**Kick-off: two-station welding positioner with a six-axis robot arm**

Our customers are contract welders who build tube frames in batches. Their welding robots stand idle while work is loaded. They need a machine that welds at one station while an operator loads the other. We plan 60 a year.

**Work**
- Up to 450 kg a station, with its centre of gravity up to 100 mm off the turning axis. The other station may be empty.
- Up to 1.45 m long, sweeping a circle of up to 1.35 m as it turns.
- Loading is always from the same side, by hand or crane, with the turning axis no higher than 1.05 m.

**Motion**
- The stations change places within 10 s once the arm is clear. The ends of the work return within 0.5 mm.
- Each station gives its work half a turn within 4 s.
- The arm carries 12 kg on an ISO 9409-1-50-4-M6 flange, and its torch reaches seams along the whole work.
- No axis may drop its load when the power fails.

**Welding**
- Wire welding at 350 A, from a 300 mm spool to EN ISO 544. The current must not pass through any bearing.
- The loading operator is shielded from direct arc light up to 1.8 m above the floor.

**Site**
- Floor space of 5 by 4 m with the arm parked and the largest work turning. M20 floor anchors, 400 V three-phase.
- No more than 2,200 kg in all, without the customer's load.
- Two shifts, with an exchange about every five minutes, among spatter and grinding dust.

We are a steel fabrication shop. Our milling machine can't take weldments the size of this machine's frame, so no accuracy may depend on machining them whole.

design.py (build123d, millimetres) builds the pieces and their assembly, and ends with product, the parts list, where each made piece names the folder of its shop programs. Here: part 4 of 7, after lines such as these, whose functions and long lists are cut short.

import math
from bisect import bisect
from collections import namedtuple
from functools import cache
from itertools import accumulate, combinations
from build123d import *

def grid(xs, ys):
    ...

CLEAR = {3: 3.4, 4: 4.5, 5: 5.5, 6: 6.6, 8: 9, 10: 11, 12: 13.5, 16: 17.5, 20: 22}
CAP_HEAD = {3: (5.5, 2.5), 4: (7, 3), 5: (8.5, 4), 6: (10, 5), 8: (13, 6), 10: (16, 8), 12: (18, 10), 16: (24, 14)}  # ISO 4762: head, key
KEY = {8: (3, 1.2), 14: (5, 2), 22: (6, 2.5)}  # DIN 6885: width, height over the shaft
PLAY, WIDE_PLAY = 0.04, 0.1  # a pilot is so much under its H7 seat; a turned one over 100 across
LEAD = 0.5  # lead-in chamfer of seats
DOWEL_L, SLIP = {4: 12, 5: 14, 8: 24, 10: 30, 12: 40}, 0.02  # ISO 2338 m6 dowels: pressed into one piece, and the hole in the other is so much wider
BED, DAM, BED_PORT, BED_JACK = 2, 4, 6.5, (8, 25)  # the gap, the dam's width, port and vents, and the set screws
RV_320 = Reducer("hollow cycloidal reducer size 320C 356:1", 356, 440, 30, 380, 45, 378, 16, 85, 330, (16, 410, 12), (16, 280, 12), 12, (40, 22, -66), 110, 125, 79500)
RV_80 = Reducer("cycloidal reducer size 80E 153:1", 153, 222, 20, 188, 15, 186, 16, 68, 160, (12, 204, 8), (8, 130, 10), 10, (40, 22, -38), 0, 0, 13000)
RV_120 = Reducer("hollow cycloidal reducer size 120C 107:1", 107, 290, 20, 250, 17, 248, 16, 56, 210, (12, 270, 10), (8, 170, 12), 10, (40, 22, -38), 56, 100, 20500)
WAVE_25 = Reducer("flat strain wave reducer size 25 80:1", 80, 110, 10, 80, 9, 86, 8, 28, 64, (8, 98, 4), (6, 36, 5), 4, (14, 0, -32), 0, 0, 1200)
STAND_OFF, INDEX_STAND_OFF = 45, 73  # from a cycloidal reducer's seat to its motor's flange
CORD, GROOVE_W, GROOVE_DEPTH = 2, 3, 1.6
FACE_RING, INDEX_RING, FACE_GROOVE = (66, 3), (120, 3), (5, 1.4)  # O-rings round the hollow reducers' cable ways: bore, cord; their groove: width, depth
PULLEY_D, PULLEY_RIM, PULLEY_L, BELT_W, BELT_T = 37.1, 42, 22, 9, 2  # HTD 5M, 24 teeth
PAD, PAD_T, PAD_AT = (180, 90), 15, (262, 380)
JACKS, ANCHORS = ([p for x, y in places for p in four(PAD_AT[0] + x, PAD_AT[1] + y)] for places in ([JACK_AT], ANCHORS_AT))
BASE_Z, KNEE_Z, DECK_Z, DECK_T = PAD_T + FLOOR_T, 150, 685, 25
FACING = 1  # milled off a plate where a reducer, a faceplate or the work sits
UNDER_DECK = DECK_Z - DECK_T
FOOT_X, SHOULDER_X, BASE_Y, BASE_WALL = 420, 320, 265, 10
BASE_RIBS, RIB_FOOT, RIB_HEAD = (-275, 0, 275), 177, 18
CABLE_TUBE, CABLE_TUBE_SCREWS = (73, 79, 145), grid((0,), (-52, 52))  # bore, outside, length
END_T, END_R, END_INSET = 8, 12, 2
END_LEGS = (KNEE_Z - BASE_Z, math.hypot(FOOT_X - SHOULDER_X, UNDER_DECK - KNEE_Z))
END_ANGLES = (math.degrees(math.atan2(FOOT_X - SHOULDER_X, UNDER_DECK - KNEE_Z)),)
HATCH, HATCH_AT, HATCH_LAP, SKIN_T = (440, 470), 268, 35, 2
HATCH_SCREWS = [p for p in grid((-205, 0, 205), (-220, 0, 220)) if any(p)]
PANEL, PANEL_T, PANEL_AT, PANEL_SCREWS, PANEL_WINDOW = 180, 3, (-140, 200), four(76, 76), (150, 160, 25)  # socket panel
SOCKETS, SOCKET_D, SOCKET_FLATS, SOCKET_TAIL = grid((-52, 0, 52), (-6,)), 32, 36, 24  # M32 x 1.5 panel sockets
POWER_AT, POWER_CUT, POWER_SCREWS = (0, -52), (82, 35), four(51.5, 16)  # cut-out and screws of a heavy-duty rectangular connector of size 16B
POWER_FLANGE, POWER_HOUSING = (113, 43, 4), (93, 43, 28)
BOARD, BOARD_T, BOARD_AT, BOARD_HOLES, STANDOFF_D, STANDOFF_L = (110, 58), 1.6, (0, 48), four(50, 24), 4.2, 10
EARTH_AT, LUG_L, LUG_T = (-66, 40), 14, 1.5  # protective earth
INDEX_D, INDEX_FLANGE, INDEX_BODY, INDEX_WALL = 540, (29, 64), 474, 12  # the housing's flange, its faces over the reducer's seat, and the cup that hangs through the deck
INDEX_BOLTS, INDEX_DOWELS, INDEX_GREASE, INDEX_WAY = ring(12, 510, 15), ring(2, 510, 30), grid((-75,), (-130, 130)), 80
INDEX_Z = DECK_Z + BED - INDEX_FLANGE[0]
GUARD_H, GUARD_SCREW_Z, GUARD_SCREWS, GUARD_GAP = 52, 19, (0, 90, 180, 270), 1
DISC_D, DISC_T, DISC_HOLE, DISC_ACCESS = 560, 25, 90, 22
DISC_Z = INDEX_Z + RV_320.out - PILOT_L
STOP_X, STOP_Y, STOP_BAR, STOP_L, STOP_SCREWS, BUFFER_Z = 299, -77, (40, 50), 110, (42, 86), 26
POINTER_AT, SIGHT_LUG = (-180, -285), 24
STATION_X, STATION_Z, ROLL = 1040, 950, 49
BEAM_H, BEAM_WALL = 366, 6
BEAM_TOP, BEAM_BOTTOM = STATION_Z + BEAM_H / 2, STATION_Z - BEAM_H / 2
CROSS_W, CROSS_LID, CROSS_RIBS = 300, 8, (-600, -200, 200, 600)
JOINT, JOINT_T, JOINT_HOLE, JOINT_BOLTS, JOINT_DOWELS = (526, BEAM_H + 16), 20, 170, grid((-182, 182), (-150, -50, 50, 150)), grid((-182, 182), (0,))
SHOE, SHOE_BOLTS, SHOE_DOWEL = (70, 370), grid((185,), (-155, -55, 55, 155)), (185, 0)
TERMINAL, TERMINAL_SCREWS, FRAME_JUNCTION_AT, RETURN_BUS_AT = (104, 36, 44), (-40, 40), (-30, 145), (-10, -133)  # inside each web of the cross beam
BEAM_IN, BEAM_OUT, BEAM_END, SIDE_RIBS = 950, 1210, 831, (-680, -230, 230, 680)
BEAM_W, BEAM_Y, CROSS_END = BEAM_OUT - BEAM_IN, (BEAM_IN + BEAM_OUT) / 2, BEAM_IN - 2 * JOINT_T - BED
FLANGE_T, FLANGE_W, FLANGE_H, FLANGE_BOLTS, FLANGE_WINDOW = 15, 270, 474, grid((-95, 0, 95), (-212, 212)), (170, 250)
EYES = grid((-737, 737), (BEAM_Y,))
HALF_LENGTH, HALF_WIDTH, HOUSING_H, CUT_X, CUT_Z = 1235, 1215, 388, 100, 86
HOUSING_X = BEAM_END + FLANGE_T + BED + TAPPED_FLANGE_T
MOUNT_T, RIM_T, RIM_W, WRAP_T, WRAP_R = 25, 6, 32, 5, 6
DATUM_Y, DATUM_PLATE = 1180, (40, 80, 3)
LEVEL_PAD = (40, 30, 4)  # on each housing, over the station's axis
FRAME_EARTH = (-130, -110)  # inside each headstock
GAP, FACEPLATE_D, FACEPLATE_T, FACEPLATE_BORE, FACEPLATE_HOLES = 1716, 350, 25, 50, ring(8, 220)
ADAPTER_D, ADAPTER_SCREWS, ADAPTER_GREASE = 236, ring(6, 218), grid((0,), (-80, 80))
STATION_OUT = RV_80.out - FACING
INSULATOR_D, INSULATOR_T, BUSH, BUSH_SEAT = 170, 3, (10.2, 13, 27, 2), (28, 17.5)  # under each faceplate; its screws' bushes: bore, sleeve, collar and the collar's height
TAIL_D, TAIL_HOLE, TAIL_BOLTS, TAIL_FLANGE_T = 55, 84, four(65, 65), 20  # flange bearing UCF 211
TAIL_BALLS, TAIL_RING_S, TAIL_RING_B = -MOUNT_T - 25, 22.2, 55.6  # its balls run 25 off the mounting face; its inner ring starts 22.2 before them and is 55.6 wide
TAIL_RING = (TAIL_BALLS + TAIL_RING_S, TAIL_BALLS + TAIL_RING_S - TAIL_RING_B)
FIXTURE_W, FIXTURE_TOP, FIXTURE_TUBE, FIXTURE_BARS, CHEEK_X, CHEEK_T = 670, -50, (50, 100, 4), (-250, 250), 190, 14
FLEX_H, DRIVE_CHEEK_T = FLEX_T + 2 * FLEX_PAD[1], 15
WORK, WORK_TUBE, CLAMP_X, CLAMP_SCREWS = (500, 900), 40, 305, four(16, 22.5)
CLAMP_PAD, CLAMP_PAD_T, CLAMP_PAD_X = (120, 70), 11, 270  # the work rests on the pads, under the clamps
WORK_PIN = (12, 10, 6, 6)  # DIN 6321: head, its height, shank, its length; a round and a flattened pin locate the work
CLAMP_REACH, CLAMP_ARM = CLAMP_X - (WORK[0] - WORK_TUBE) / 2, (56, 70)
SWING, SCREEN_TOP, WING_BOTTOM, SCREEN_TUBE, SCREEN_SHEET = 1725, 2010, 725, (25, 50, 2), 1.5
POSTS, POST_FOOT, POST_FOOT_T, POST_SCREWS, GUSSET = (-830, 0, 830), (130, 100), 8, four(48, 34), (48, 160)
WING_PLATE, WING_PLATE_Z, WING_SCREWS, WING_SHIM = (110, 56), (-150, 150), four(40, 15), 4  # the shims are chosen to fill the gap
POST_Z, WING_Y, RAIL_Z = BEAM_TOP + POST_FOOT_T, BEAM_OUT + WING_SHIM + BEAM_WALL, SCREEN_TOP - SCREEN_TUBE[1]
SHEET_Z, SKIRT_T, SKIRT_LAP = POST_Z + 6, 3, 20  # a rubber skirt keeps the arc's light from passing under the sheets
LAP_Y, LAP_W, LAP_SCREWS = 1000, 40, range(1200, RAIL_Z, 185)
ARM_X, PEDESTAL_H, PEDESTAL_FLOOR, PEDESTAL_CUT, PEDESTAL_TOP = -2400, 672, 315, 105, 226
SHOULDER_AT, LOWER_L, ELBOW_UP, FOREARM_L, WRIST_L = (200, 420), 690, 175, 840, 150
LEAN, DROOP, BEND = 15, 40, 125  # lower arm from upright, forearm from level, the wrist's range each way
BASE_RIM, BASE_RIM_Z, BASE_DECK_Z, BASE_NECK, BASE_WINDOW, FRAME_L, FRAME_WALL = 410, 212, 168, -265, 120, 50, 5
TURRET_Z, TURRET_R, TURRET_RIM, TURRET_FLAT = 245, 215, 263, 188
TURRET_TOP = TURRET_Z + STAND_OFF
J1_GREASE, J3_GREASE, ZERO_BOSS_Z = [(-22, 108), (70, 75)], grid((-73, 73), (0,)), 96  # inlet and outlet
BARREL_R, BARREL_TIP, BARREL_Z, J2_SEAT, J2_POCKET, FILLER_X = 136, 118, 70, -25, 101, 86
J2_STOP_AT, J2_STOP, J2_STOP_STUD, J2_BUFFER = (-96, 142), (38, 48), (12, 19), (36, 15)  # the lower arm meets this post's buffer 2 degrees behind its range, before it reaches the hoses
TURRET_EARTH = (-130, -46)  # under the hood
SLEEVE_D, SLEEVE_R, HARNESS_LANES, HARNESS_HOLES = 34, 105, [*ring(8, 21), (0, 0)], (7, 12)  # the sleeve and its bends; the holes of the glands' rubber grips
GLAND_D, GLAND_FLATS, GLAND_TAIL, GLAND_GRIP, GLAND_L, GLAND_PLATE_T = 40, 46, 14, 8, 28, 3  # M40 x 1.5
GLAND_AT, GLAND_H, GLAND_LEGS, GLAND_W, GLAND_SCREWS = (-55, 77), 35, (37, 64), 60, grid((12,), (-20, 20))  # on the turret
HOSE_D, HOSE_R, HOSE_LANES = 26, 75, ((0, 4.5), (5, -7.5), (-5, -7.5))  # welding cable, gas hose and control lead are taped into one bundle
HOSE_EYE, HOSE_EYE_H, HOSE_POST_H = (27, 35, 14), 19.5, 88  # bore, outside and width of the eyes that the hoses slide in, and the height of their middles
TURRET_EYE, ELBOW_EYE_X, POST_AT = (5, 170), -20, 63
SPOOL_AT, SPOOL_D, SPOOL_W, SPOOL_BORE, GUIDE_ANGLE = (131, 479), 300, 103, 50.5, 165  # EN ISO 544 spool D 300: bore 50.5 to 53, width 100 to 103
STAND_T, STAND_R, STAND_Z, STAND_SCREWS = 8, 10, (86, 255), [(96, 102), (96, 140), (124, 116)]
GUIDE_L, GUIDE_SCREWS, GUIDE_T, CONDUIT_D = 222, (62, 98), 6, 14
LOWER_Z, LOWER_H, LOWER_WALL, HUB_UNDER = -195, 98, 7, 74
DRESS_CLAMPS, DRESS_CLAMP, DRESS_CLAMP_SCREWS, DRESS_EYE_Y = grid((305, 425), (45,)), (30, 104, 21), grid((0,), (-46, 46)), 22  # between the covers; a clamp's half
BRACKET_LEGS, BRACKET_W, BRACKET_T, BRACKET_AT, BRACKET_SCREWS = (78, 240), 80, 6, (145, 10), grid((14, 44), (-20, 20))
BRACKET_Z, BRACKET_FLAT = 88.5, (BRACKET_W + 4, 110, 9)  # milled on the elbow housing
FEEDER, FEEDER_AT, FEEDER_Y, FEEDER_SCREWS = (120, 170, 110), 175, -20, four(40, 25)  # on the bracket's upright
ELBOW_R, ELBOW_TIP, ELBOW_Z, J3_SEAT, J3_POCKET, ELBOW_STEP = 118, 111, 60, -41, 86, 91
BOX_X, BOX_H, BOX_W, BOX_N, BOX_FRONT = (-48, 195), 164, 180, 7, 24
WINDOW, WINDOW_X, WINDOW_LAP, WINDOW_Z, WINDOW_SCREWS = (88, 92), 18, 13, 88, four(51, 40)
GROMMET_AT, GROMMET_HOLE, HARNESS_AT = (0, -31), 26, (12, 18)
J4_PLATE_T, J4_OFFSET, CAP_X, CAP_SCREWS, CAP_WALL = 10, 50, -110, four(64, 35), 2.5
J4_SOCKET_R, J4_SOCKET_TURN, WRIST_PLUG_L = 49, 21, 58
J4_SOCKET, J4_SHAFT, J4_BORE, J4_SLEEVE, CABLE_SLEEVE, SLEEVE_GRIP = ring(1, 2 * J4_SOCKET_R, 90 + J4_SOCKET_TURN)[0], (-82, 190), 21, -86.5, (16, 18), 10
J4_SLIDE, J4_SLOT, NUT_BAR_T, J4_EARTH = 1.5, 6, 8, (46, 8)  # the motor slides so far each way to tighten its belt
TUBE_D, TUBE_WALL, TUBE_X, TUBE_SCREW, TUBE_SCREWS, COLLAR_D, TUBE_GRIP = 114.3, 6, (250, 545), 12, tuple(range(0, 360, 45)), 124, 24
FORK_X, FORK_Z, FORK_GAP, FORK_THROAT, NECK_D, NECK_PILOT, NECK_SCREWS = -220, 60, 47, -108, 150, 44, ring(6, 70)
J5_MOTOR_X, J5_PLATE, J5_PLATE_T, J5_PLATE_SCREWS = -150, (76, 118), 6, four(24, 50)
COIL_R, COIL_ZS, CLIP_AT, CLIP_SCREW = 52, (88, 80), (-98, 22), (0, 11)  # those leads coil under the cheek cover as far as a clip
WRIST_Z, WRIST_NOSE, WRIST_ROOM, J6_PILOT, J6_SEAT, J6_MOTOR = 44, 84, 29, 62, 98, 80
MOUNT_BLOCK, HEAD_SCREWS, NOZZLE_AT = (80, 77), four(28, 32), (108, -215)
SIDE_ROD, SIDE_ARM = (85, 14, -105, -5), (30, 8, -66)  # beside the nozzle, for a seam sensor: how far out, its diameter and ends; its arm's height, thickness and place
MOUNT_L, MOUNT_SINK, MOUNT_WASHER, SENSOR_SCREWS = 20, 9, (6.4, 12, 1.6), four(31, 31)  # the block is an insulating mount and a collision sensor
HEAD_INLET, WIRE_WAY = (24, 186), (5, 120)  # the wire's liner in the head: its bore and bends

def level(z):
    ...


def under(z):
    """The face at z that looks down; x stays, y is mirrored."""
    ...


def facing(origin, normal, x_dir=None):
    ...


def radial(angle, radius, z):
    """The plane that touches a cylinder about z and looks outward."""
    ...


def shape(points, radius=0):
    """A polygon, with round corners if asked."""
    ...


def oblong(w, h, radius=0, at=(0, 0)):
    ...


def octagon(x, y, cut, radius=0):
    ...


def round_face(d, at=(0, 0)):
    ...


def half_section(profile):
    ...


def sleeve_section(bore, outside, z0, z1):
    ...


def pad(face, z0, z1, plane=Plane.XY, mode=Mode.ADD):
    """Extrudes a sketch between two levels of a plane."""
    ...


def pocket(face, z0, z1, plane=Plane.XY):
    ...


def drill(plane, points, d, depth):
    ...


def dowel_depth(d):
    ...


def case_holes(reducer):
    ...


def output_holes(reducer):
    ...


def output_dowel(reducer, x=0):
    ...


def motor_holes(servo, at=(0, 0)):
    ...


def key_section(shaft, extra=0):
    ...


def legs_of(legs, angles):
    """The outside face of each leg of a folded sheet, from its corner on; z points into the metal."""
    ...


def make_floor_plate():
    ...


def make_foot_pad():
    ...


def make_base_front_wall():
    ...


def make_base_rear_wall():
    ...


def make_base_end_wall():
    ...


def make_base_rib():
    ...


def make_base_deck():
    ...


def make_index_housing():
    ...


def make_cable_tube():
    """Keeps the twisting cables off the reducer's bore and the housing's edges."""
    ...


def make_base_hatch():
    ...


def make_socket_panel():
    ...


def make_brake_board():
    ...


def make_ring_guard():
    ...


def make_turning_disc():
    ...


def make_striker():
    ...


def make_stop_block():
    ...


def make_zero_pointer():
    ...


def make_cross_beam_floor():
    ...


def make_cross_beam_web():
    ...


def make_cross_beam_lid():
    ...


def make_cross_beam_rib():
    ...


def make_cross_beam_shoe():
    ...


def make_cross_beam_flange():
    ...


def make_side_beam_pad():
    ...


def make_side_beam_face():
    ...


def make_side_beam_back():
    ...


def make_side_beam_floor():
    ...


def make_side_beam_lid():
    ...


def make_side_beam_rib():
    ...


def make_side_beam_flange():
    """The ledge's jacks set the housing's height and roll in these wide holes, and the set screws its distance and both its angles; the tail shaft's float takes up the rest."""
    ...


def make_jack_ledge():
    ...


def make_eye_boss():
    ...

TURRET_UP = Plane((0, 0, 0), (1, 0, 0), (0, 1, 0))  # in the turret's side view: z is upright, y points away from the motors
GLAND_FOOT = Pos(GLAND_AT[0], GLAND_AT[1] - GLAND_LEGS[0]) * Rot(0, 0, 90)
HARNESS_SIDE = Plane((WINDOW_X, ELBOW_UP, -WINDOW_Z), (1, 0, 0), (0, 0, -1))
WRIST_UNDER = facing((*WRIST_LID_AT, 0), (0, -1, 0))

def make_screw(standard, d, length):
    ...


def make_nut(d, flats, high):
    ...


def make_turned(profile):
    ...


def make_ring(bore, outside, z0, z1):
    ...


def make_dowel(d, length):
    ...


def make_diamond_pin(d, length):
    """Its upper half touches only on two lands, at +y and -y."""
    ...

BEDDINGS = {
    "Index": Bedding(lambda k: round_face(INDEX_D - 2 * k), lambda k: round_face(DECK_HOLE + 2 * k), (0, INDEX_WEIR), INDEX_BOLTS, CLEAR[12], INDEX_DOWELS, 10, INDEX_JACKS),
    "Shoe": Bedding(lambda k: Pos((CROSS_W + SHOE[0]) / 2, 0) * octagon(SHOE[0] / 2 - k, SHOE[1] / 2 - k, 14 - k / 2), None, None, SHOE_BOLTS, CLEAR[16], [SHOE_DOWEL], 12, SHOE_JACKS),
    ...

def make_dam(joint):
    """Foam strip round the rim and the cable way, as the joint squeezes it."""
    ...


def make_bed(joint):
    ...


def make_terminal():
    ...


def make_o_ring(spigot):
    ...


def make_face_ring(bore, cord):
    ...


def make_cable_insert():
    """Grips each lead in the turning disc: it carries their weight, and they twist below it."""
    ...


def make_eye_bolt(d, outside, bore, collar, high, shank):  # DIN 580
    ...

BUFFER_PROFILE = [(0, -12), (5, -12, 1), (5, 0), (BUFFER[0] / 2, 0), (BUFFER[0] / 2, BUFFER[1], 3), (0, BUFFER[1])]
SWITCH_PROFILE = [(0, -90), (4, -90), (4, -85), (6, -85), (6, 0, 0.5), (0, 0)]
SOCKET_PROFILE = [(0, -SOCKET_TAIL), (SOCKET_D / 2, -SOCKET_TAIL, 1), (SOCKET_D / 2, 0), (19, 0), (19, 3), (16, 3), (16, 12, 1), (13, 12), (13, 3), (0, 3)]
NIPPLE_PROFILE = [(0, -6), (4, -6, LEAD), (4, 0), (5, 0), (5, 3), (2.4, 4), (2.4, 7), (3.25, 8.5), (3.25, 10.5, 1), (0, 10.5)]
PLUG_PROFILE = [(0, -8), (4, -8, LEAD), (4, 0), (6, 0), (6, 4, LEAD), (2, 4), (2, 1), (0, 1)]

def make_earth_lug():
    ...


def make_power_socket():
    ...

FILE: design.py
def make_toggle_clamp():
    (low, high), work = CLAMP_ARM, WORK_TUBE
    with BuildPart() as clamp:  # shut past centre on the work, and drawn without its links
        pad(oblong(48, 65, 4), 0, 3)
        drill(level(3), CLAMP_SCREWS, CLEAR[8], 3)
        pad(shape([(-16, 3), (16, 3), (16, 50), (10, 128), (0, 128), (0, high), (-CLAMP_REACH - 10, high), (-CLAMP_REACH - 10, low), (-16, low)]), -8, 8, Plane.XZ)
        pad(round_face(8, (-CLAMP_REACH, 0)), work + 8, high + 14)
        pad(round_face(20, (-CLAMP_REACH, 0)), work, work + 8)
    return clamp.part


def make_workpiece():
    with BuildPart() as work:
        pad(oblong(*WORK, 6), 0, WORK_TUBE)
        for side in (-1, 1):
            pocket(oblong(WORK[0] - 2 * WORK_TUBE, WORK[1] / 2 - 1.5 * WORK_TUBE, at=(0, side * (WORK[1] / 4 - WORK_TUBE / 4))), 0, WORK_TUBE)
        drill(under(0), grid((CLAMP_X - CLAMP_REACH,), FIXTURE_BARS), WORK_PIN[0] + 0.1, WORK_PIN[1] + 2)
    return work.part


def make_tail_bearing_housing():
    with BuildPart() as housing:
        pad(oblong(162, 162, 16), -MOUNT_T - TAIL_FLANGE_T, -MOUNT_T)
        pad(round_face(124), -MOUNT_T - 43, -MOUNT_T)
        drill(level(-MOUNT_T), [(0, 0)], 76.2, 50)
        pocket(round_face(100.2), TAIL_BALLS - 12.6, TAIL_BALLS + 12.6)
        drill(level(-MOUNT_T), TAIL_BOLTS, 19, TAIL_FLANGE_T)
    return housing.part


def make_tail_bearing_insert():
    with BuildPart() as insert:
        pad(round_face(76), *TAIL_RING[::-1])
        pad(round_face(100), TAIL_BALLS - 12.5, TAIL_BALLS + 12.5)
        drill(level(0), [(0, 0)], TAIL_D, 100)
    return insert.part


# ---------------------------------------------------------------- bought: drives
def keyed_shaft(d, z0, z1, key_from, short=2):
    pad(round_face(d), z0, z1)
    pad(key_section(d), key_from, z1 - short)


def keyed_bore(d, z0, z1):
    pocket(round_face(d), z0, z1)
    pocket(key_section(d, 0.2), z0, z1)


def servo_outline(servo):
    across = servo.circle / 2 - CAP_HEAD[servo.screw][0] / 2 - 0.7
    return octagon(servo.frame / 2, servo.frame / 2, servo.frame - across * math.sqrt(2))


def servo_joints(servo):
    """Where the stator's housing ends and the brake's."""
    return -round(0.56 * servo.length), -round(0.8 * servo.length)


def servo_plug(servo, side):
    """The face of the power (1) or encoder (-1) plug; the leads leave along +y."""
    return (side * servo.frame * 0.16, servo.frame / 2 - 1, (servo_joints(servo)[1] - servo.length) / 2)


def make_servo_stator(servo):
    end = servo_joints(servo)[0]
    with BuildPart() as stator:
        pad(octagon(servo.frame / 2, servo.frame / 2, servo.frame * 0.1), -servo.flange_t, 0)
        pad(servo_outline(servo), end, 0)
        pad(round_face(servo.spigot - PLAY), 0, servo.spigot_l)
        drill(level(servo.spigot_l), [(0, 0)], servo.shaft + 0.1, servo.length)
        pocket(round_face(servo.frame * 0.5 + 1), end + 5, -servo.flange_t - 5)
        drill(level(0), motor_holes(servo), CLEAR[servo.screw], servo.flange_t)
    return stator.part


def make_servo_rotor(servo):
    end, brake = servo_joints(servo)
    with BuildPart() as rotor:
        keyed_shaft(servo.shaft, brake - 6, servo.shaft_l, servo.shaft_l * 0.45)
        pad(round_face(servo.frame * 0.5), end + 5.5, -servo.flange_t - 5.5)
        pad(round_face(servo.frame * 0.62), (end + brake) / 2 - 2, (end + brake) / 2 + 2)
    return rotor.part


def make_servo_brake(servo):
    end, brake = servo_joints(servo)
    with BuildPart() as housing:
        pad(servo_outline(servo), brake, end)
        chamfer(housing.edges().group_by(Axis.Z)[0], servo.frame * 0.03)
        drill(level(end), [(0, 0)], servo.shaft + 0.1, servo.length)
        pocket(round_face(servo.frame * 0.62 + 1), (end + brake) / 2 - 2.3, (end + brake) / 2 + 2.3)
    return housing.part


def make_servo_encoder(servo):
    brake = servo_joints(servo)[1]
    with BuildPart() as cap:
        pad(round_face(servo.frame * 0.68), -servo.length, brake)
        fillet(cap.edges().sort_by(Axis.Z)[0], servo.frame * 0.04)
        for side in (-1, 1):
            x, y, z = servo_plug(servo, side)
            pad(round_face(servo.frame * 0.17, (x, -z)), 0, y, facing((0, 0, 0), (0, 1, 0)))
        drill(level(brake), [(0, 0)], servo.shaft + 1, 7)
    return cap.part


def make_reducer_case(r):
    with BuildPart() as case:
        spigot, barrel = (r.spigot - PLAY) / 2, (r.body - PLAY) / 2
        revolve(half_section([(0, -r.spigot_l), (spigot, -r.spigot_l, 1), (spigot, 0), (r.flange / 2, 0), (r.flange / 2, r.flange_t, 1), (barrel, r.flange_t), (barrel, r.out - 5, 1),
                              (r.output / 2 + 0.1, r.out - 5), (r.output / 2 + 0.1, r.split), (0, r.split)]), Axis.Z)
        drill(level(r.flange_t), case_holes(r), CLEAR[r.case[2]], r.flange_t)
        drill(level(r.split), [(0, r.offset)], r.sleeve[0] + 0.1, r.split + r.spigot_l)
        pocket(round_face(r.sleeve[0] + 8.2, (0, r.offset)), r.split - 8.1, r.split - 1.9)
        if r.offset:
            drill(level(r.split), [(0, 0)], r.hollow, r.split + r.spigot_l)
        if "cycloidal" in r.title:
            revolve(sleeve_section(r.spigot - 2 * GROOVE_DEPTH, r.spigot, -9 - GROOVE_W / 2, -9 + GROOVE_W / 2), Axis.Z, mode=Mode.SUBTRACT)
    return case.part


def output_depth(r):
    return 2 * r.holes[2] + 2


def make_reducer_output(r):
    with BuildPart() as output:
        revolve(half_section([(r.hollow / 2, r.split + 0.1), ((r.output - PLAY) / 2, r.split + 0.1), ((r.output - PLAY) / 2, r.out, LEAD), (r.hollow / 2, r.out)]), Axis.Z)
        drill(level(r.out), output_holes(r), r.holes[2], output_depth(r))
        if r.dowel:
            drill(level(r.out), output_dowel(r), r.dowel, dowel_depth(r.dowel))
    return output.part


def make_reducer_input(r):
    outside, bore, back = r.sleeve
    with BuildPart() as sleeve:
        if not bore:
            keyed_shaft(outside, back, -r.spigot_l, back + 2)
        pad(round_face(outside), back, r.split - 0.2)
        pad(round_face(outside + 8), r.split - 8, r.split - 2)
        if bore in KEY:
            keyed_bore(bore, back, r.split - 2)
        elif bore:
            pocket(round_face(bore), back, J4_SHAFT[1] - BOX_X[1])
            pocket(round_face(r.hollow), back, r.split)
            drill(radial(0, outside / 2, back + 8), [(0, 0)], 5, outside / 2)
    return sleeve.part


PULLEY_HUB = 9


def make_pulley(bore):
    with BuildPart() as pulley:
        revolve(half_section([(0, 0), (17, 0), (17, PULLEY_HUB), (PULLEY_RIM / 2, PULLEY_HUB), (PULLEY_RIM / 2, PULLEY_HUB + 1.5), (PULLEY_D / 2, PULLEY_HUB + 1.5), (PULLEY_D / 2, PULLEY_L - 1.5),
                              (PULLEY_RIM / 2, PULLEY_L - 1.5), (PULLEY_RIM / 2, PULLEY_L), (0, PULLEY_L)]), Axis.Z)
        keyed_bore(bore, 0, PULLEY_L) if bore in KEY else pocket(round_face(bore), 0, PULLEY_L)
        drill(radial(180, 17, PULLEY_HUB / 2), [(0, 0)], 4, 17)
    return pulley.part


def make_belt(span):
    with BuildPart() as belt:
        with BuildSketch(level((PULLEY_HUB + PULLEY_L - BELT_W) / 2)):
            SlotCenterPoint((span / 2, 0), (0, 0), PULLEY_D + 2 * BELT_T)
            SlotCenterPoint((span / 2, 0), (0, 0), PULLEY_D, mode=Mode.SUBTRACT)
        extrude(amount=BELT_W)
    return belt.part


# ---------------------------------------------------------------- bought: welding gear
def make_junction():
    with BuildPart() as block:
        pad(oblong(36, 104, 4), 0, 4)
        pad(oblong(36, 72, 4), 0, 50)
        drill(level(4), grid((0,), (-45, 45)), CLEAR[5], 4)
    return block.part


SPOOL_PROFILE = [(SPOOL_BORE / 2, 0), (SPOOL_D / 2, 0), (SPOOL_D / 2, 6), (SPOOL_D / 2 - 4, 6), (SPOOL_D / 2 - 4, 3), (32, 3), (32, SPOOL_W - 3), (SPOOL_D / 2 - 4, SPOOL_W - 3),
                 (SPOOL_D / 2 - 4, SPOOL_W - 6), (SPOOL_D / 2, SPOOL_W - 6), (SPOOL_D / 2, SPOOL_W), (SPOOL_BORE / 2, SPOOL_W)]


def make_wire_guide():
    with BuildPart() as guide:
        pad(oblong(42, 40, 4), 0, 40)
        pad(round_face(24, (0, 22)), 45, 72, Plane.YZ)
        pad(round_face(14, (0, 22)), 0, 72, Plane.YZ)
        pocket(round_face(CONDUIT_D, (0, 22)), 57, 72, Plane.YZ)
        pocket(round_face(3, (0, 22)), -30, 72, Plane.YZ)
        drill(under(0), [(0, 0)], 8, 14)
    return guide.part


def make_wire_feeder():
    """Its foot lies on the bracket; wire, current, gas and control go in at +y, and the torch cable leaves at -y."""
    wide, long, high = FEEDER
    with BuildPart() as feeder:
        pad(oblong(wide, long, 10, (0, FEEDER_Y)), 0, 70)
        pad(round_face(64, (0, high - 32)), -FEEDER_Y - long / 2 + 12, -FEEDER_Y + long / 2 - 12, Plane.XZ)
        pad(round_face(36, (0, 37)), 0, long / 2 - FEEDER_Y + 20, Plane.XZ)
        drill(under(0), FEEDER_SCREWS, 6, 12)
    return feeder.part


def make_collision_sensor():
    """Gives way when the head is struck, and stops the arm; drawn as one body"""
    wide, long = MOUNT_BLOCK
    with BuildPart() as sensor:
        pad(oblong(wide, wide, 8), MOUNT_L, long)
        drill(level(long), [(0, 0)], 64, long)
        drill(under(MOUNT_L), SENSOR_SCREWS, 6, 12)
        drill(level(long), HEAD_SCREWS, 6, 14)
    return sensor.part


def wire_way():
    """From the socket on top of the head to the nozzle, in two easy bends."""
    bore, radius = WIRE_WAY
    turn = math.degrees(math.acos(1 - (NOZZLE_AT[0] - HEAD_INLET[0]) / 2 / radius))
    with BuildLine() as path:
        inlet = Line(HEAD_INLET, (HEAD_INLET[0], 160))
        out = JernArc(inlet @ 1, inlet % 1, radius, turn)
        down = JernArc(out @ 1, out % 1, radius, -turn)
        Line(down @ 1, NOZZLE_AT)
    return Solid.sweep(facing((*HEAD_INLET, 0), (0, -1, 0)) * round_face(bore), path.wire())


def make_welding_head():
    """In side view, about the middle of the tool flange. The torch cable plugs into the socket on its top, and its pull drive keeps the fed wire taut."""
    x, upright, liner = NOZZLE_AT[0], Plane((0, 0, 0), (1, 0, 0), (0, 1, 0)), wire_way()
    with BuildPart() as head:
        pad(oblong(80, 80, 6), MOUNT_BLOCK[1], MOUNT_BLOCK[1] + 8, Plane.YZ)
        pad(oblong(50, 96, 8, (x - 5, -4)), -24, 24)
        pad(oblong(58, 62, 8, (x - 12, 73)), -24, 24)
        pad(oblong(84, 74, 10, (27, 82)), -32, 32)
        pad(oblong(52, 42, 6, (80, 147)), -22, 22)
        pad(round_face(30, (86, 0)), 100, 130, upright)
        pad(oblong(70, 12, 3, (60, -49)), -14, 14)
        pad(round_face(50, (36, 0)), -74, -45, upright)
        pad(round_face(42, (x, 0)), -110, -50, upright)
        pad(oblong(SIDE_ROD[0], SIDE_ARM[0], at=(x + SIDE_ROD[0] / 2, SIDE_ARM[2])), -SIDE_ARM[1] / 2, SIDE_ARM[1] / 2)
        pad(round_face(SIDE_ROD[1], (x + SIDE_ROD[0], 0)), *SIDE_ROD[2:], upright)
        drill(Plane.YZ.offset(MOUNT_BLOCK[1] + 8), HEAD_SCREWS, CLEAR[6], 8)
        add(liner, mode=Mode.SUBTRACT)
    return head.part


def make_head_socket():
    liner = wire_way()
    with BuildPart() as socket:
        add(TURRET_UP.location * Pos(HEAD_INLET[0], 0) * Solid.revolve(half_section(HEAD_SOCKET), 360, Axis.Z))
        add(liner, mode=Mode.SUBTRACT)
    return socket.part


HEAD_SOCKET = [(0, 119), (22, 119), (22, 158, 3), (13, 158), (13, HEAD_INLET[1], 3), (7, HEAD_INLET[1]), (7, 165), (0, 165)]
NOZZLE = [(2, -110), (14, -110), (12, -170), (4, NOZZLE_AT[1]), (2, NOZZLE_AT[1])]


# ---------------------------------------------------------------- where things stand
FLIP, HALVES, ALONG = Rot(180, 0, 0), [Rot(0, 0, 0), Rot(0, 0, 180)], Plane.YZ.location


def front(y):
    """An upright plate whose back is at y; its z points to -y."""
    return Plane((0, y, 0), (1, 0, 0), (0, -1, 0)).location


def side(x):
    """An upright plate whose back is at x; its z points to +x."""
    return Plane.YZ.offset(x).location


def both(*places):
    """The places, and the same half a turn further round the index axis."""
    return [half * place for half in HALVES for place in places]


def then(frames, *places):
    return [frame * place for frame in frames for place in places]


def spots(points, z=0):
    return [Pos(x, y, z) for x, y in points]


def behind(points, z=0):
    """Places at those points that look down."""
    return [Pos(x, y, z) * FLIP for x, y in points]


def around(angles, radius, z):
    return [radial(angle, radius, z).location for angle in angles]


def bent(radius, *bends):
    """A cable's way along straight runs, bent at that radius: (body, place, x, y, z) for each end and corner.
    Gives body and place at its ends and where each bend begins and ends; z points along it, and x follows it without twist."""
    at = [(b[1] * Pos(*b[2:])).position for b in bends]
    runs = [(q - p).normalized() for p, q in zip(at, at[1:])]
    across = Vector(0, 0, 1).cross(runs[0]) if abs(runs[0].Z) < 0.99 else Vector(0, 1, 0).cross(runs[0])
    stops = [(bends[0][0], Plane(at[0], across, runs[0]))]
    for (on, *_), corner, before, after in zip(bends[1:], at[1:], runs, runs[1:]):
        turn = before.get_angle(after)
        back = radius * math.tan(math.radians(turn) / 2)
        stops += [(on, Plane(corner - before * back, across, before))] * (back > 0.5)
        across = across.rotate(Axis((0, 0, 0), before.cross(after)), turn) if turn > 1e-6 else across
        stops.append((on, Plane(corner + after * back, across, after)))
    return [(on, plane.location) for on, plane in (*stops, (bends[-1][0], Plane(at[-1], across, runs[-1])))]


END_WALLS = both(Plane((FOOT_X - END_INSET, 0, BASE_Z), (0, 0, 1), (-1, 0, 0)).location)
HATCHES = then(END_WALLS, legs_of(END_LEGS, END_ANGLES)[1].location * Pos(HATCH_AT, 0) * FLIP)
FEET, LEVELLERS = both(Pos(*PAD_AT), Pos(PAD_AT[0], -PAD_AT[1], PAD_T) * FLIP), spots(JACKS)
DECK, INDEX, DISC = Pos(0, 0, DECK_Z), Pos(0, 0, INDEX_Z), Pos(0, 0, DISC_Z)
INDEX_DRIVE, INDEX_BACK = INDEX * Pos(RV_320.offset, 0), INDEX * FLIP * Pos(0, 0, INDEX_STAND_OFF)
STOPS = [Pos(x, STOP_Y, DECK_Z) for x in (STOP_X, -STOP_X)]
WEB = Pos(0, STATION_Z)
WEBS, JOINTS = both(side(CROSS_W / 2 - BEAM_WALL) * WEB), both(front(CROSS_END) * WEB)
MIDDLE_COVERS, WEB_COVERS = both(front(BEAM_OUT + SKIN_T) * WEB), then(WEBS, Pos(0, 0, BEAM_WALL))
FRAME_JUNCTIONS, RETURN_BUSES = then(WEBS, *behind([FRAME_JUNCTION_AT])), then(WEBS, *behind([RETURN_BUS_AT]))
BEAM_ENDS = both(*(Plane((s * BEAM_END, BEAM_Y, STATION_Z), (0, s, 0), (s, 0, 0)).location for s in (1, -1)))
LEDGES = both(*(Pos(s * BEAM_END, BEAM_Y, STATION_Z - FLANGE_H / 2 - FLANGE_T) * HALVES[s < 0] for s in (1, -1)))
CORNERS = [*both(Pos(0, 0, STATION_Z)), *both(Pos(0, 0, STATION_Z) * Rot(0, 180, 0))[::-1]]  # headstocks B and A, tailstocks B and A
MOUNTS, WRAPS = then(CORNERS, front(BEAM_IN) * Pos(STATION_X, 0)), then(CORNERS, Pos(HOUSING_X, BEAM_IN + MOUNT_T, -HOUSING_H / 2))
HEADS, TAILS, COVER_Z = MOUNTS[:2], MOUNTS[2:], BEAM_IN - HALF_WIDTH
STATIONS, STATION_NAMES = [Pos(STATION_X, 0, STATION_Z), Pos(-STATION_X, 0, STATION_Z) * Rot(0, -ROLL, 0) * HALVES[1]], ["station B", "station A"]
HEAD_SPINDLES, TAIL_SPINDLES = (then(STATIONS, half * front(BEAM_IN)) for half in HALVES)
SPINDLES, FACEPLATE_Z, HEAD_SEATS = HEAD_SPINDLES + TAIL_SPINDLES, STATION_OUT, then(HEADS, Pos(0, 0, -FACING))
BUSHES, FIXTURE_CHEEKS = then(SPINDLES, *spots(output_holes(RV_80), FACEPLATE_Z + FACEPLATE_T - BUSH_SEAT[1])), then(STATIONS, HALVES[1] * front(GAP / 2))
DRIVE_FACES, FIXTURE_FRAMES, STATION_DOWELS = then(STATIONS, front(GAP / 2)), then(STATIONS, Pos(0, (CHEEK_T - DRIVE_CHEEK_T - FLEX_H) / 2)), then(SPINDLES, *spots(output_dowel(RV_80), STATION_OUT))
STATION_DRIVES, STATION_ROTORS = then(HEAD_SEATS, Rot(0, 0, 90)), [f"{name} rotor" for name in STATION_NAMES]
CLAMPS = then(STATIONS, *both(*(Pos(CLAMP_X, y, FIXTURE_TOP + CLAMP_PAD_T) for y in FIXTURE_BARS)))
WORK_PINS = [then(STATIONS, Pos(CLAMP_X - CLAMP_REACH, y, FIXTURE_TOP + CLAMP_PAD_T)) for y in FIXTURE_BARS]
DATUMS, FRAME_LUGS = then(CORNERS, side(HALF_LENGTH) * Pos(DATUM_Y, 0)), then(HEADS, *behind([FRAME_EARTH], -MOUNT_T))
LEVEL_PADS = [half * Pos(STATION_X, s * (BEAM_IN + MOUNT_T + LEVEL_PAD[1] / 2), STATION_Z + HOUSING_H / 2) for s in (1, -1) for half in HALVES]
SCREEN, SHEETS, HALF_TUBE = side(0), side(-SCREEN_SHEET / 2), SCREEN_TUBE[1] / 2
WING_PLATES, POST_FEET = both(*(front(WING_Y) * WEB * Pos(0, z) for z in WING_PLATE_Z)), spots(grid((0,), POSTS), BEAM_TOP)
LAPS, SKIRTS = both(*then([SHEETS], *spots(grid((LAP_Y,), LAP_SCREWS)))), both(SHEETS * Pos(0, 0, -SKIRT_T))
PEDESTAL, ARM = Pos(ARM_X, 0), Pos(ARM_X, 0, PEDESTAL_H)
SOCKET_FRAME = ARM * Pos(BASE_NECK - FRAME_L, 0, PANEL / 2 + 4)
BEDS = {"Index": [DECK], "Shoe": both(Pos(0, 0, BEAM_BOTTOM - BED)), "Joint": then(JOINTS, Pos(0, 0, -JOINT_T - BED)), "Flange": then(BEAM_ENDS, Pos(0, 0, FLANGE_T)), "Arm": [ARM * Pos(0, 0, -BED)]}
PANELS = [Plane((PANEL_AT[0], BASE_Y, PANEL_AT[1]), (-1, 0, 0), (0, 1, 0)).location, ARM * Plane((BASE_NECK - FRAME_L, 0, PANEL / 2 + 4), (0, -1, 0), (-1, 0, 0)).location]
BOARDS, LUGS = then(PANELS, Pos(*BOARD_AT, PANEL_T - STANDOFF_L) * FLIP), then(PANELS, Pos(*EARTH_AT) * FLIP * Rot(0, 0, 90))
POWER_SOCKETS = then(PANELS, Pos(*POWER_AT, PANEL_T))

TURRET = ARM * front(0)
TURRET_DECK = TURRET * TURRET_UP.offset(TURRET_TOP).location
SHOULDER, TURRET_LUG, STOP_POST = TURRET * Pos(*SHOULDER_AT), TURRET_DECK * Pos(*TURRET_EARTH), TURRET_DECK * Pos(*J2_STOP_AT)
LOWER = SHOULDER * Rot(0, 0, 90 - LEAN)
ELBOW = LOWER * Pos(LOWER_L, 0) * Rot(0, 0, LEAN - 90 - DROOP)
FORE = ELBOW * Pos(0, ELBOW_UP)
FORK = FORE * Pos(FOREARM_L, 0)
WRIST = FORK * Rot(0, 0, DROOP)
TOOL = WRIST * Pos(WRIST_L, 0)
J1, J2, J3 = ARM * Pos(0, 0, TURRET_Z) * FLIP, SHOULDER * Pos(0, 0, J2_SEAT) * FLIP, ELBOW * Pos(0, 0, J3_SEAT) * FLIP
J2_OUTPUT, J3_OUTPUT = LOWER * Pos(0, 0, J2_SEAT) * FLIP, LOWER * Pos(LOWER_L, 0, J3_SEAT) * FLIP
J4, J5, J6 = FORE * ALONG * Pos(0, 0, BOX_X[1]), FORK * Pos(0, 0, -FORK_Z - WAVE_25.flange_t), WRIST * ALONG * Pos(0, 0, J6_SEAT)
J5_OUTPUT = J5 * Rot(0, 0, DROOP)
J1_DRIVE, J2_DRIVE, J6_DRIVE = J1 * Pos(0, RV_120.offset) * HALVES[1], J2 * Rot(0, 0, 90), J6 * Rot(0, 0, 90)
J3_DRIVE = J3 * HALVES[1]
BACK = Pos(0, 0, -STAND_OFF)
BELT_PLATE = FORE * facing((BOX_X[0], 0, 0), (-1, 0, 0)).location
J4_MOTOR, J5_MOTOR, J6_MOTOR_AT = BELT_PLATE * Pos(0, -J4_OFFSET) * Rot(0, 0, -90), FORK * Pos(J5_MOTOR_X, 0, -FORK_Z) * FLIP, J6_DRIVE * Pos(0, 0, J6_MOTOR - J6_SEAT)
PULLEY_Z = 11
MOTOR_PULLEYS, SHAFT_PULLEY = [J4_MOTOR * Pos(0, 0, PULLEY_Z), J5_MOTOR * Pos(0, 0, PULLEY_Z), J5 * Pos(0, 0, WAVE_25.sleeve[2])], BELT_PLATE * Pos(0, 0, PULLEY_Z) * HALVES[1]
WRIST_SOCKET, ELBOW_LUG, TO_SOCKET = BELT_PLATE * Pos(*J4_SOCKET) * FLIP, BELT_PLATE * Pos(*J4_EARTH) * FLIP, BELT_PLATE * Pos(0, 0, J4_PLATE_T) * Rot(0, 0, J4_SOCKET_TURN)
BRACKET = FORE * Plane((*BRACKET_AT, -BRACKET_Z), (0, -1, 0), (0, 0, -1)).location
FEEDER_FOOT = BRACKET * legs_of(BRACKET_LEGS, (90,))[1].location * Pos(FEEDER_AT, 0, BRACKET_T)
NECK, CHEEKS = FORK * facing((FORK_X, 0, 0), (-1, 0, 0)).location, [FORK * Pos(0, 0, FORK_Z), FORK * Pos(0, 0, -FORK_Z) * FLIP]
SPOOL = TURRET * Pos(*SPOOL_AT, STAND_Z[1])
GUIDE = SPOOL * Rot(0, 0, GUIDE_ANGLE)
OUTLET = GUIDE * Pos(GUIDE_L, 0, GUIDE_T) * Rot(0, 0, -10)
LOWER_BACK, ELBOW_WINDOW, HEAD_UP = LOWER * Pos(0, 0, LOWER_Z), FORE * Pos(WINDOW_X, 0, WINDOW_Z), TOOL * TURRET_UP.location
HARNESS_PLATE, GLAND_BRACKET, WRIST_HATCH, LEAD_CLIP = ELBOW * HARNESS_SIDE.location, TURRET_DECK * GLAND_FOOT, WRIST * WRIST_UNDER.location, FORK * Pos(*CLIP_AT, FORK_Z)
CLAMP_SPLITS, POST = then([LOWER_BACK], *spots(DRESS_CLAMPS, -DRESS_CLAMP[2])), NECK * radial(90, COLLAR_D / 2, POST_AT).location
HOSE_EYES = [TURRET_DECK * Pos(*TURRET_EYE) * Rot(0, 0, 90), FORE * facing((ELBOW_EYE_X, BOX_H / 2, 0), (0, 1, 0), (0, 0, -1)).location]


def clamped(y):
    """Up the far side of the lower arm, through one eye of both clamps."""
    return [("lower arm", split, x, y, 0) for split, x in zip(CLAMP_SPLITS, (-90, 90))]


def fed(x, straight):
    """The last corner behind the feeder, and its inlet."""
    return [("elbow", FEEDER_FOOT, x, FEEDER_Y + FEEDER[1] / 2 + y, 30) for y in (straight, 0)]


# Sleeve and hoses stand off the arm in free loops round the axes of arm 2 and arm 3
HARNESS_WAY = bent(SLEEVE_R, *(("turret", TURRET_DECK, GLAND_AT[0], y, GLAND_H) for y in (GLAND_AT[1], 370)), ("turret", SHOULDER, -30, 30, -370), *clamped(DRESS_EYE_Y), ("elbow", ELBOW, -30, 0, -370),
                   *(("elbow", HARNESS_PLATE, HARNESS_AT[0], -HARNESS_AT[1], z) for z in (282, GLAND_PLATE_T)))
HOSE_WAY = bent(HOSE_R, *(("turret", HOSE_EYES[0], x, 0, HOSE_EYE_H) for x in (-25, 130)), ("turret", SHOULDER, 25, -15, -300), *clamped(-DRESS_EYE_Y), ("elbow", ELBOW, 20, -20, -290), *fed(-37, 100))
GLANDS, GLAND_NUTS = [HARNESS_WAY[0][1], HARNESS_WAY[-1][1] * FLIP], [HARNESS_WAY[0][1] * Pos(0, 0, -GLAND_PLATE_T) * FLIP, HARNESS_PLATE * Pos(HARNESS_AT[0], -HARNESS_AT[1]) * FLIP]

COPIES, SETS, SOLID, BODIES, STANDARD = {}, {}, {}, {"ground": []}, {}


def put(name, piece, places, on="ground", role=None):
    """Copies of a piece, noted with the body they move with; several bodies share the places evenly."""
    places, on = places if isinstance(places, list) else [places], [on] if isinstance(on, str) else on
    solids = [place * piece for place in places]
    for k, solid in enumerate(solids):
        copy = f"{name}-{len(COPIES.setdefault(name, [])) + 1}"
        COPIES[name].append(copy)
        SETS.setdefault(role or name, []).append(copy)
        SOLID[copy] = solid, places[k]
        BODIES.setdefault(on[k * len(on) // len(solids)], []).append(copy)
    return solids


SCREW_KINDS = {"Screw": "ISO4762", "Button screw": "ISO7380", "Sunk screw": "ISO10642", "Bolt": "ISO4017", "Set screw": "ISO4026"}
# These clamp less than their diameter and stretch too little to keep their preload. They are bought with a locking patch, which still holds after a cover has been off.
PATCHED = {"Button screw": ((4, 6), (4, 8), (4, 10), (5, 10), (6, 10), (6, 12), (8, 10)), "Screw": ((3, 6), (5, 12), (6, 8), (6, 10), (6, 12), (8, 12), (8, 16), (12, 30)), "Sunk screw": ((12, 30),)}


def screws(role, kind, d, length, places, on="ground"):
    name, patch = f"{kind} M{d}x{length}", " with thread lock patch DIN 267-28" * ((d, length) in PATCHED.get(kind, ()))
    STANDARD[name] = {"bought": f"{SCREW_KINDS[kind]} M{d}x{length}{patch}", "finish": "zinc steel"}
    return put(name, make_screw(SCREW_KINDS[kind], d, length), places, on, role)


def dowels(role, d, places, on="ground"):
    """Each has its middle at its place."""
    name = f"Dowel {d}x{DOWEL_L[d]}"
    STANDARD[name] = {"bought": f"ISO2338 {d}x{DOWEL_L[d]}"}
    return put(name, make_dowel(d, DOWEL_L[d]), then(places, Pos(0, 0, -DOWEL_L[d] / 2)), on, role)

def bed_jacks(name, on="ground"):
    """Their tips bear on the other side of the joint."""
    (d, length), places = BED_JACK, BEDDINGS[name].jacks
    return screws(f"{name} jack", "Set screw", d, length, then(BEDS[name], *(behind(places, BED - length) if name == "Flange" else spots(places, length))), on)


def output_pin(role, reducer, place, on="ground"):
    """The reducer's pilot centres the link, and a diamond pin sets only its angle."""
    d, length = reducer.dowel, DOWEL_L[reducer.dowel]
    name, pin = f"Diamond pin {d}x{length}", make_diamond_pin(d, length)
    STANDARD[name] = {"bought": f"diamond locating pin {d} m6 x {length}, straight, hardened and ground", "finish": "steel", "material": "steel", "grams": round(pin.volume * 0.00785, 1)}
    return put(name, pin, then([place], *spots(output_dowel(reducer), reducer.out - length / 2)), on, role)


if __name__ == "__main__":
    BIG_MOTORS, BIG_ON, BIG_ROTORS = [*then([J1_DRIVE, J2_DRIVE], BACK), INDEX_DRIVE * Pos(0, 0, -INDEX_STAND_OFF)], ["turret", "turret", "ground"], ["arm 1 rotor", "arm 2 rotor", "index rotor"]
    MID_MOTORS, MID_ON, MID_ROTORS = then([*STATION_DRIVES, J3_DRIVE], BACK), ["frame", "frame", "elbow"], [*STATION_ROTORS, "arm 3 rotor"]
    GREASE_WAYS = [then([INDEX_BACK], *spots(INDEX_GREASE)), *(then([head], *behind(ADAPTER_GREASE, -STAND_OFF))[::-1] for head in HEAD_SEATS), then([TURRET_DECK], *spots(J1_GREASE)),
                   then([ELBOW], *spots(J3_GREASE, J3_SEAT + STAND_OFF))]
    GREASE_ON = ["ground", "frame", "frame", "turret", "elbow"]
    assembly = Compound(children=[
        *put("Floor plate", make_floor_plate(), Pos(0, 0, PAD_T)),  # Floor plate
        *put("Foot pad", make_foot_pad(), FEET),  # Foot pad
        *screws("levelling", "Set screw", 16, 80, then(LEVELLERS, Pos(0, 0, 80.5))),  # Set screw M16x80
        *put("Nut M16", make_nut(16, 24, 14.8), then(LEVELLERS, Pos(0, 0, BASE_Z))),  # Nut M16
        *put("Base front wall", make_base_front_wall(), front(BASE_WALL - BASE_Y)),  # Base front wall
        *put("Base rear wall", make_base_rear_wall(), front(BASE_Y)),  # Base rear wall
        *put("Base end wall", make_base_end_wall(), END_WALLS),  # Base end wall
        *put("Base rib", make_base_rib(), both(*(side(x - BASE_WALL / 2) * Pos(BASE_Y, 0) for x in BASE_RIBS))),  # Base rib
        *put("Base deck", make_base_deck(), Pos(0, 0, UNDER_DECK)),  # Base deck
        *put("Cable tube", make_cable_tube(), INDEX_BACK),  # Cable tube
        *put("Wide washer M6", make_ring(6.4, 18, 0, 1.6), then([INDEX_BACK], *spots(CABLE_TUBE_SCREWS, 4)), role="tube washer"),  # Wide washer M6
        *screws("cable tube", "Screw", 6, 16, then([INDEX_BACK], *spots(CABLE_TUBE_SCREWS, 5.6))),  # Screw M6x16
        *put("Base hatch", make_base_hatch(), HATCHES),  # Base hatch
        *screws("hatch", "Button screw", 6, 10, then(HATCHES, *spots(HATCH_SCREWS, SKIN_T))),  # Button screw M6x10
        *put("Socket panel", make_socket_panel(), PANELS),  # Socket panel
        *put("Power socket", make_power_socket(), POWER_SOCKETS),  # Power socket
        *screws("power socket", "Screw", 4, 8, then(POWER_SOCKETS, *spots(POWER_SCREWS, POWER_FLANGE[2]))),  # Screw M4x8
        *put("Signal socket", make_turned(SOCKET_PROFILE), then(PANELS[:1], *spots(SOCKETS[:2], PANEL_T)), role="round socket"),  # Signal socket
        *put("Return socket", make_turned(SOCKET_PROFILE), PANELS[0] * Pos(*SOCKETS[2], PANEL_T), role="round socket"),  # Return socket
        *put("Signal socket", make_turned(SOCKET_PROFILE), PANELS[1] * Pos(*SOCKETS[0], PANEL_T), role="round socket"),  # Signal socket
        *put("Feeder socket", make_turned(SOCKET_PROFILE), PANELS[1] * Pos(*SOCKETS[1], PANEL_T), role="round socket"),  # Feeder socket
        *put("Torch socket", make_turned(SOCKET_PROFILE), PANELS[1] * Pos(*SOCKETS[2], PANEL_T), role="round socket"),  # Torch socket
        *put("Socket nut", make_nut(SOCKET_D, SOCKET_FLATS, 5), then(PANELS, *behind(SOCKETS))),  # Socket nut
        *screws("earth stud", "Screw", 6, 12, then(PANELS, Pos(*EARTH_AT, PANEL_T))),  # Screw M6x12
        *put("Earth lug", make_earth_lug(), LUGS),  # Earth lug
        *put("Nut M6", make_nut(6, 10, 5.2), then(LUGS, Pos(0, 0, LUG_T))),  # Nut M6
        *put("Standoff", make_ring(3, STANDOFF_D, 0, STANDOFF_L), then(BOARDS, *spots(BOARD_HOLES, -STANDOFF_L))),  # Standoff
        *put("Brake board", make_brake_board(), BOARDS),  # Brake board
        *screws("board", "Screw", 3, 6, then(BOARDS, *spots(BOARD_HOLES, BOARD_T))),  # Screw M3x6
        *screws("base panel", "Screw", 6, 12, then(PANELS[:1], *spots(PANEL_SCREWS, PANEL_T))),  # Screw M6x12
        *put("Index dam", make_dam(BEDDINGS["Index"]), BEDS["Index"]),  # Index dam
        *put("Index bed", make_bed(BEDDINGS["Index"]), BEDS["Index"]),  # Index bed
        *bed_jacks("Index"),  # Set screw M8x25
        *put("Index housing", make_index_housing(), INDEX * FLIP),  # Index housing
        *screws("index", "Screw", 12, 60, spots(INDEX_BOLTS, INDEX_Z + INDEX_FLANGE[1])),  # Screw M12x60
        *dowels("index dowel", 10, spots(INDEX_DOWELS, DECK_Z + BED / 2)),  # Dowel 10x30
        *put("Reducer 320 case", make_reducer_case(RV_320), INDEX * Rot(0, 0, -90)),  # Reducer 320 case
        *put("Reducer 320 output", make_reducer_output(RV_320), INDEX, "frame"),  # Reducer 320 output
        *put("Reducer 320 input", make_reducer_input(RV_320), INDEX_DRIVE, "index rotor"),  # Reducer 320 input
        *put("O-ring 377", make_o_ring(RV_320.spigot), INDEX * Pos(0, 0, -9)),  # O-ring 377
        *put("O-ring 120", make_face_ring(*INDEX_RING), INDEX * Pos(0, 0, -RV_320.spigot_l - (1 + FACE_GROOVE[1]) / 2)),  # O-ring 120
        *screws("index case", "Screw", 12, 50, then([INDEX], *spots(case_holes(RV_320), RV_320.flange_t))),  # Screw M12x50
        *put("Grease nipple", make_turned(NIPPLE_PROFILE), [inlet for inlet, _ in GREASE_WAYS], GREASE_ON),  # Grease nipple
        *put("Grease plug", make_turned(PLUG_PROFILE), [*(outlet for _, outlet in GREASE_WAYS), SHOULDER * Pos(-FILLER_X, 0, J2_SEAT + STAND_OFF)], [*GREASE_ON, "turret"]),  # Grease plug
        *put("Ring guard", make_ring_guard(), DECK * Pos(0, 0, 1)),  # Ring guard
        *screws("guard", "Button screw", 6, 10, around(GUARD_SCREWS, INDEX_D / 2 + SKIN_T + 0.1, DECK_Z + 1 + GUARD_SCREW_Z)),  # Button screw M6x10
        *put("Stop block", make_stop_block(), STOPS),  # Stop block
        *screws("stop", "Screw", 16, 55, then(STOPS, *spots([(0, -y) for y in STOP_SCREWS], STOP_BAR[1] - 17))),  # Screw M16x55
        *put("Buffer", make_turned(BUFFER_PROFILE), then(STOPS, facing((0, 0, BUFFER_Z), (0, 1, 0)).location), role="index buffer"),  # Buffer
        *put("Proximity switch", make_turned(SWITCH_PROFILE), spots(grid((STOP_X, -STOP_X), (0,)), DECK_Z + 9), role="index switch"),  # Proximity switch
        *put("Switch nut", make_nut(12, 18, 6), spots(grid((STOP_X, -STOP_X), (0,)), DECK_Z), role="index switch nut"),  # Switch nut
        *put("Zero pointer", make_zero_pointer(), Pos(*POINTER_AT, DECK_Z)),  # Zero pointer
        *put("Turning disc", make_turning_disc(), DISC, "frame"),  # Turning disc
        *put("Cable insert", make_cable_insert(), DISC, "frame"),  # Cable insert
        *put("Striker", make_striker(), DISC * Pos(STOP_X, 0), "frame"),  # Striker
        *screws("disc", "Screw", 12, 30, spots(output_holes(RV_320), DISC_Z + DISC_T - 13), "frame"),  # Screw M12x30
        *output_pin("disc dowel", RV_320, INDEX, "frame"),  # Diamond pin 12x40
        *put("Cross beam floor", make_cross_beam_floor(), Pos(0, 0, BEAM_BOTTOM), "frame"),  # Cross beam floor
        *put("Cross beam web", make_cross_beam_web(), WEBS, "frame"),  # Cross beam web
        *put("Cross beam lid", make_cross_beam_lid(), Pos(0, 0, BEAM_TOP - CROSS_LID), "frame"),  # Cross beam lid
        *put("Cross beam rib", make_cross_beam_rib(), [front(y + BEAM_WALL / 2) * WEB * Pos(0, (BEAM_WALL - CROSS_LID) / 2) for y in CROSS_RIBS], "frame"),  # Cross beam rib
        *put("Cross beam shoe", make_cross_beam_shoe(), both(Pos(0, 0, BEAM_BOTTOM)), "frame"),  # Cross beam shoe
        *put("Cross beam flange", make_cross_beam_flange(), both(front(CROSS_END + JOINT_T) * WEB), "frame"),  # Cross beam flange
        *put("Shoe dam", make_dam(BEDDINGS["Shoe"]), BEDS["Shoe"], "frame"),  # Shoe dam
        *put("Shoe bed", make_bed(BEDDINGS["Shoe"]), BEDS["Shoe"], "frame"),  # Shoe bed
        *bed_jacks("Shoe", "frame"),  # Set screw M8x25
        *screws("shoe", "Screw", 16, 45, both(*spots(SHOE_BOLTS, BEAM_BOTTOM + JOINT_T)), "frame"),  # Screw M16x45
        *dowels("shoe dowel", 12, both(Pos(*SHOE_DOWEL, BEAM_BOTTOM - BED / 2)), "frame"),  # Dowel 12x40
        *put("Frame junction", make_terminal(), FRAME_JUNCTIONS, "frame"),  # Frame junction
        *put("Return bus", make_terminal(), RETURN_BUSES, "frame"),  # Return bus
        *screws("terminal", "Button screw", 5, 12, then(FRAME_JUNCTIONS + RETURN_BUSES, *behind(grid(TERMINAL_SCREWS, (0,)), -BEAM_WALL)), "frame"),  # Button screw M5x12
        *put("Side beam pad", make_side_beam_pad(), both(front(BEAM_IN) * WEB), "frame"),  # Side beam pad
        *put("Side beam back", make_side_beam_back(), both(front(BEAM_IN + BEAM_WALL) * WEB), "frame"),  # Side beam back
        *put("Side beam face", make_side_beam_face(), both(front(BEAM_OUT) * WEB), "frame"),  # Side beam face
        *put("Side beam floor", make_side_beam_floor(), both(Pos(0, BEAM_Y, BEAM_BOTTOM)), "frame"),  # Side beam floor
        *put("Side beam lid", make_side_beam_lid(), both(Pos(0, BEAM_Y, BEAM_TOP - BEAM_WALL)), "frame"),  # Side beam lid
        *put("Side beam rib", make_side_beam_rib(), both(*(side(x - BEAM_WALL / 2) * Pos(BEAM_Y, STATION_Z) for x in SIDE_RIBS)), "frame"),  # Side beam rib
        *put("Side beam flange", make_side_beam_flange(), BEAM_ENDS, "frame"),  # Side beam flange
        *put("Jack ledge", make_jack_ledge(), LEDGES, "frame"),  # Jack ledge
        *put("Eye boss", make_eye_boss(), both(*spots(EYES, BEAM_TOP)), "frame"),  # Eye boss
        *put("Lifting eye M16", make_eye_bolt(16, 63, 35, 35, 62, 27), both(*spots(EYES, BEAM_TOP + 6)), "frame"),  # Lifting eye M16
        *put("Joint dam", make_dam(BEDDINGS["Joint"]), BEDS["Joint"], "frame"),  # Joint dam
        *put("Joint bed", make_bed(BEDDINGS["Joint"]), BEDS["Joint"], "frame"),  # Joint bed
        *bed_jacks("Joint", "frame"),  # Set screw M8x25
        *screws("joint", "Screw", 16, 45, then(JOINTS, *spots(JOINT_BOLTS)), "frame"),  # Screw M16x45
        *dowels("joint dowel", 12, then(JOINTS, *spots(JOINT_DOWELS, -JOINT_T - BED / 2)), "frame"),  # Dowel 12x40
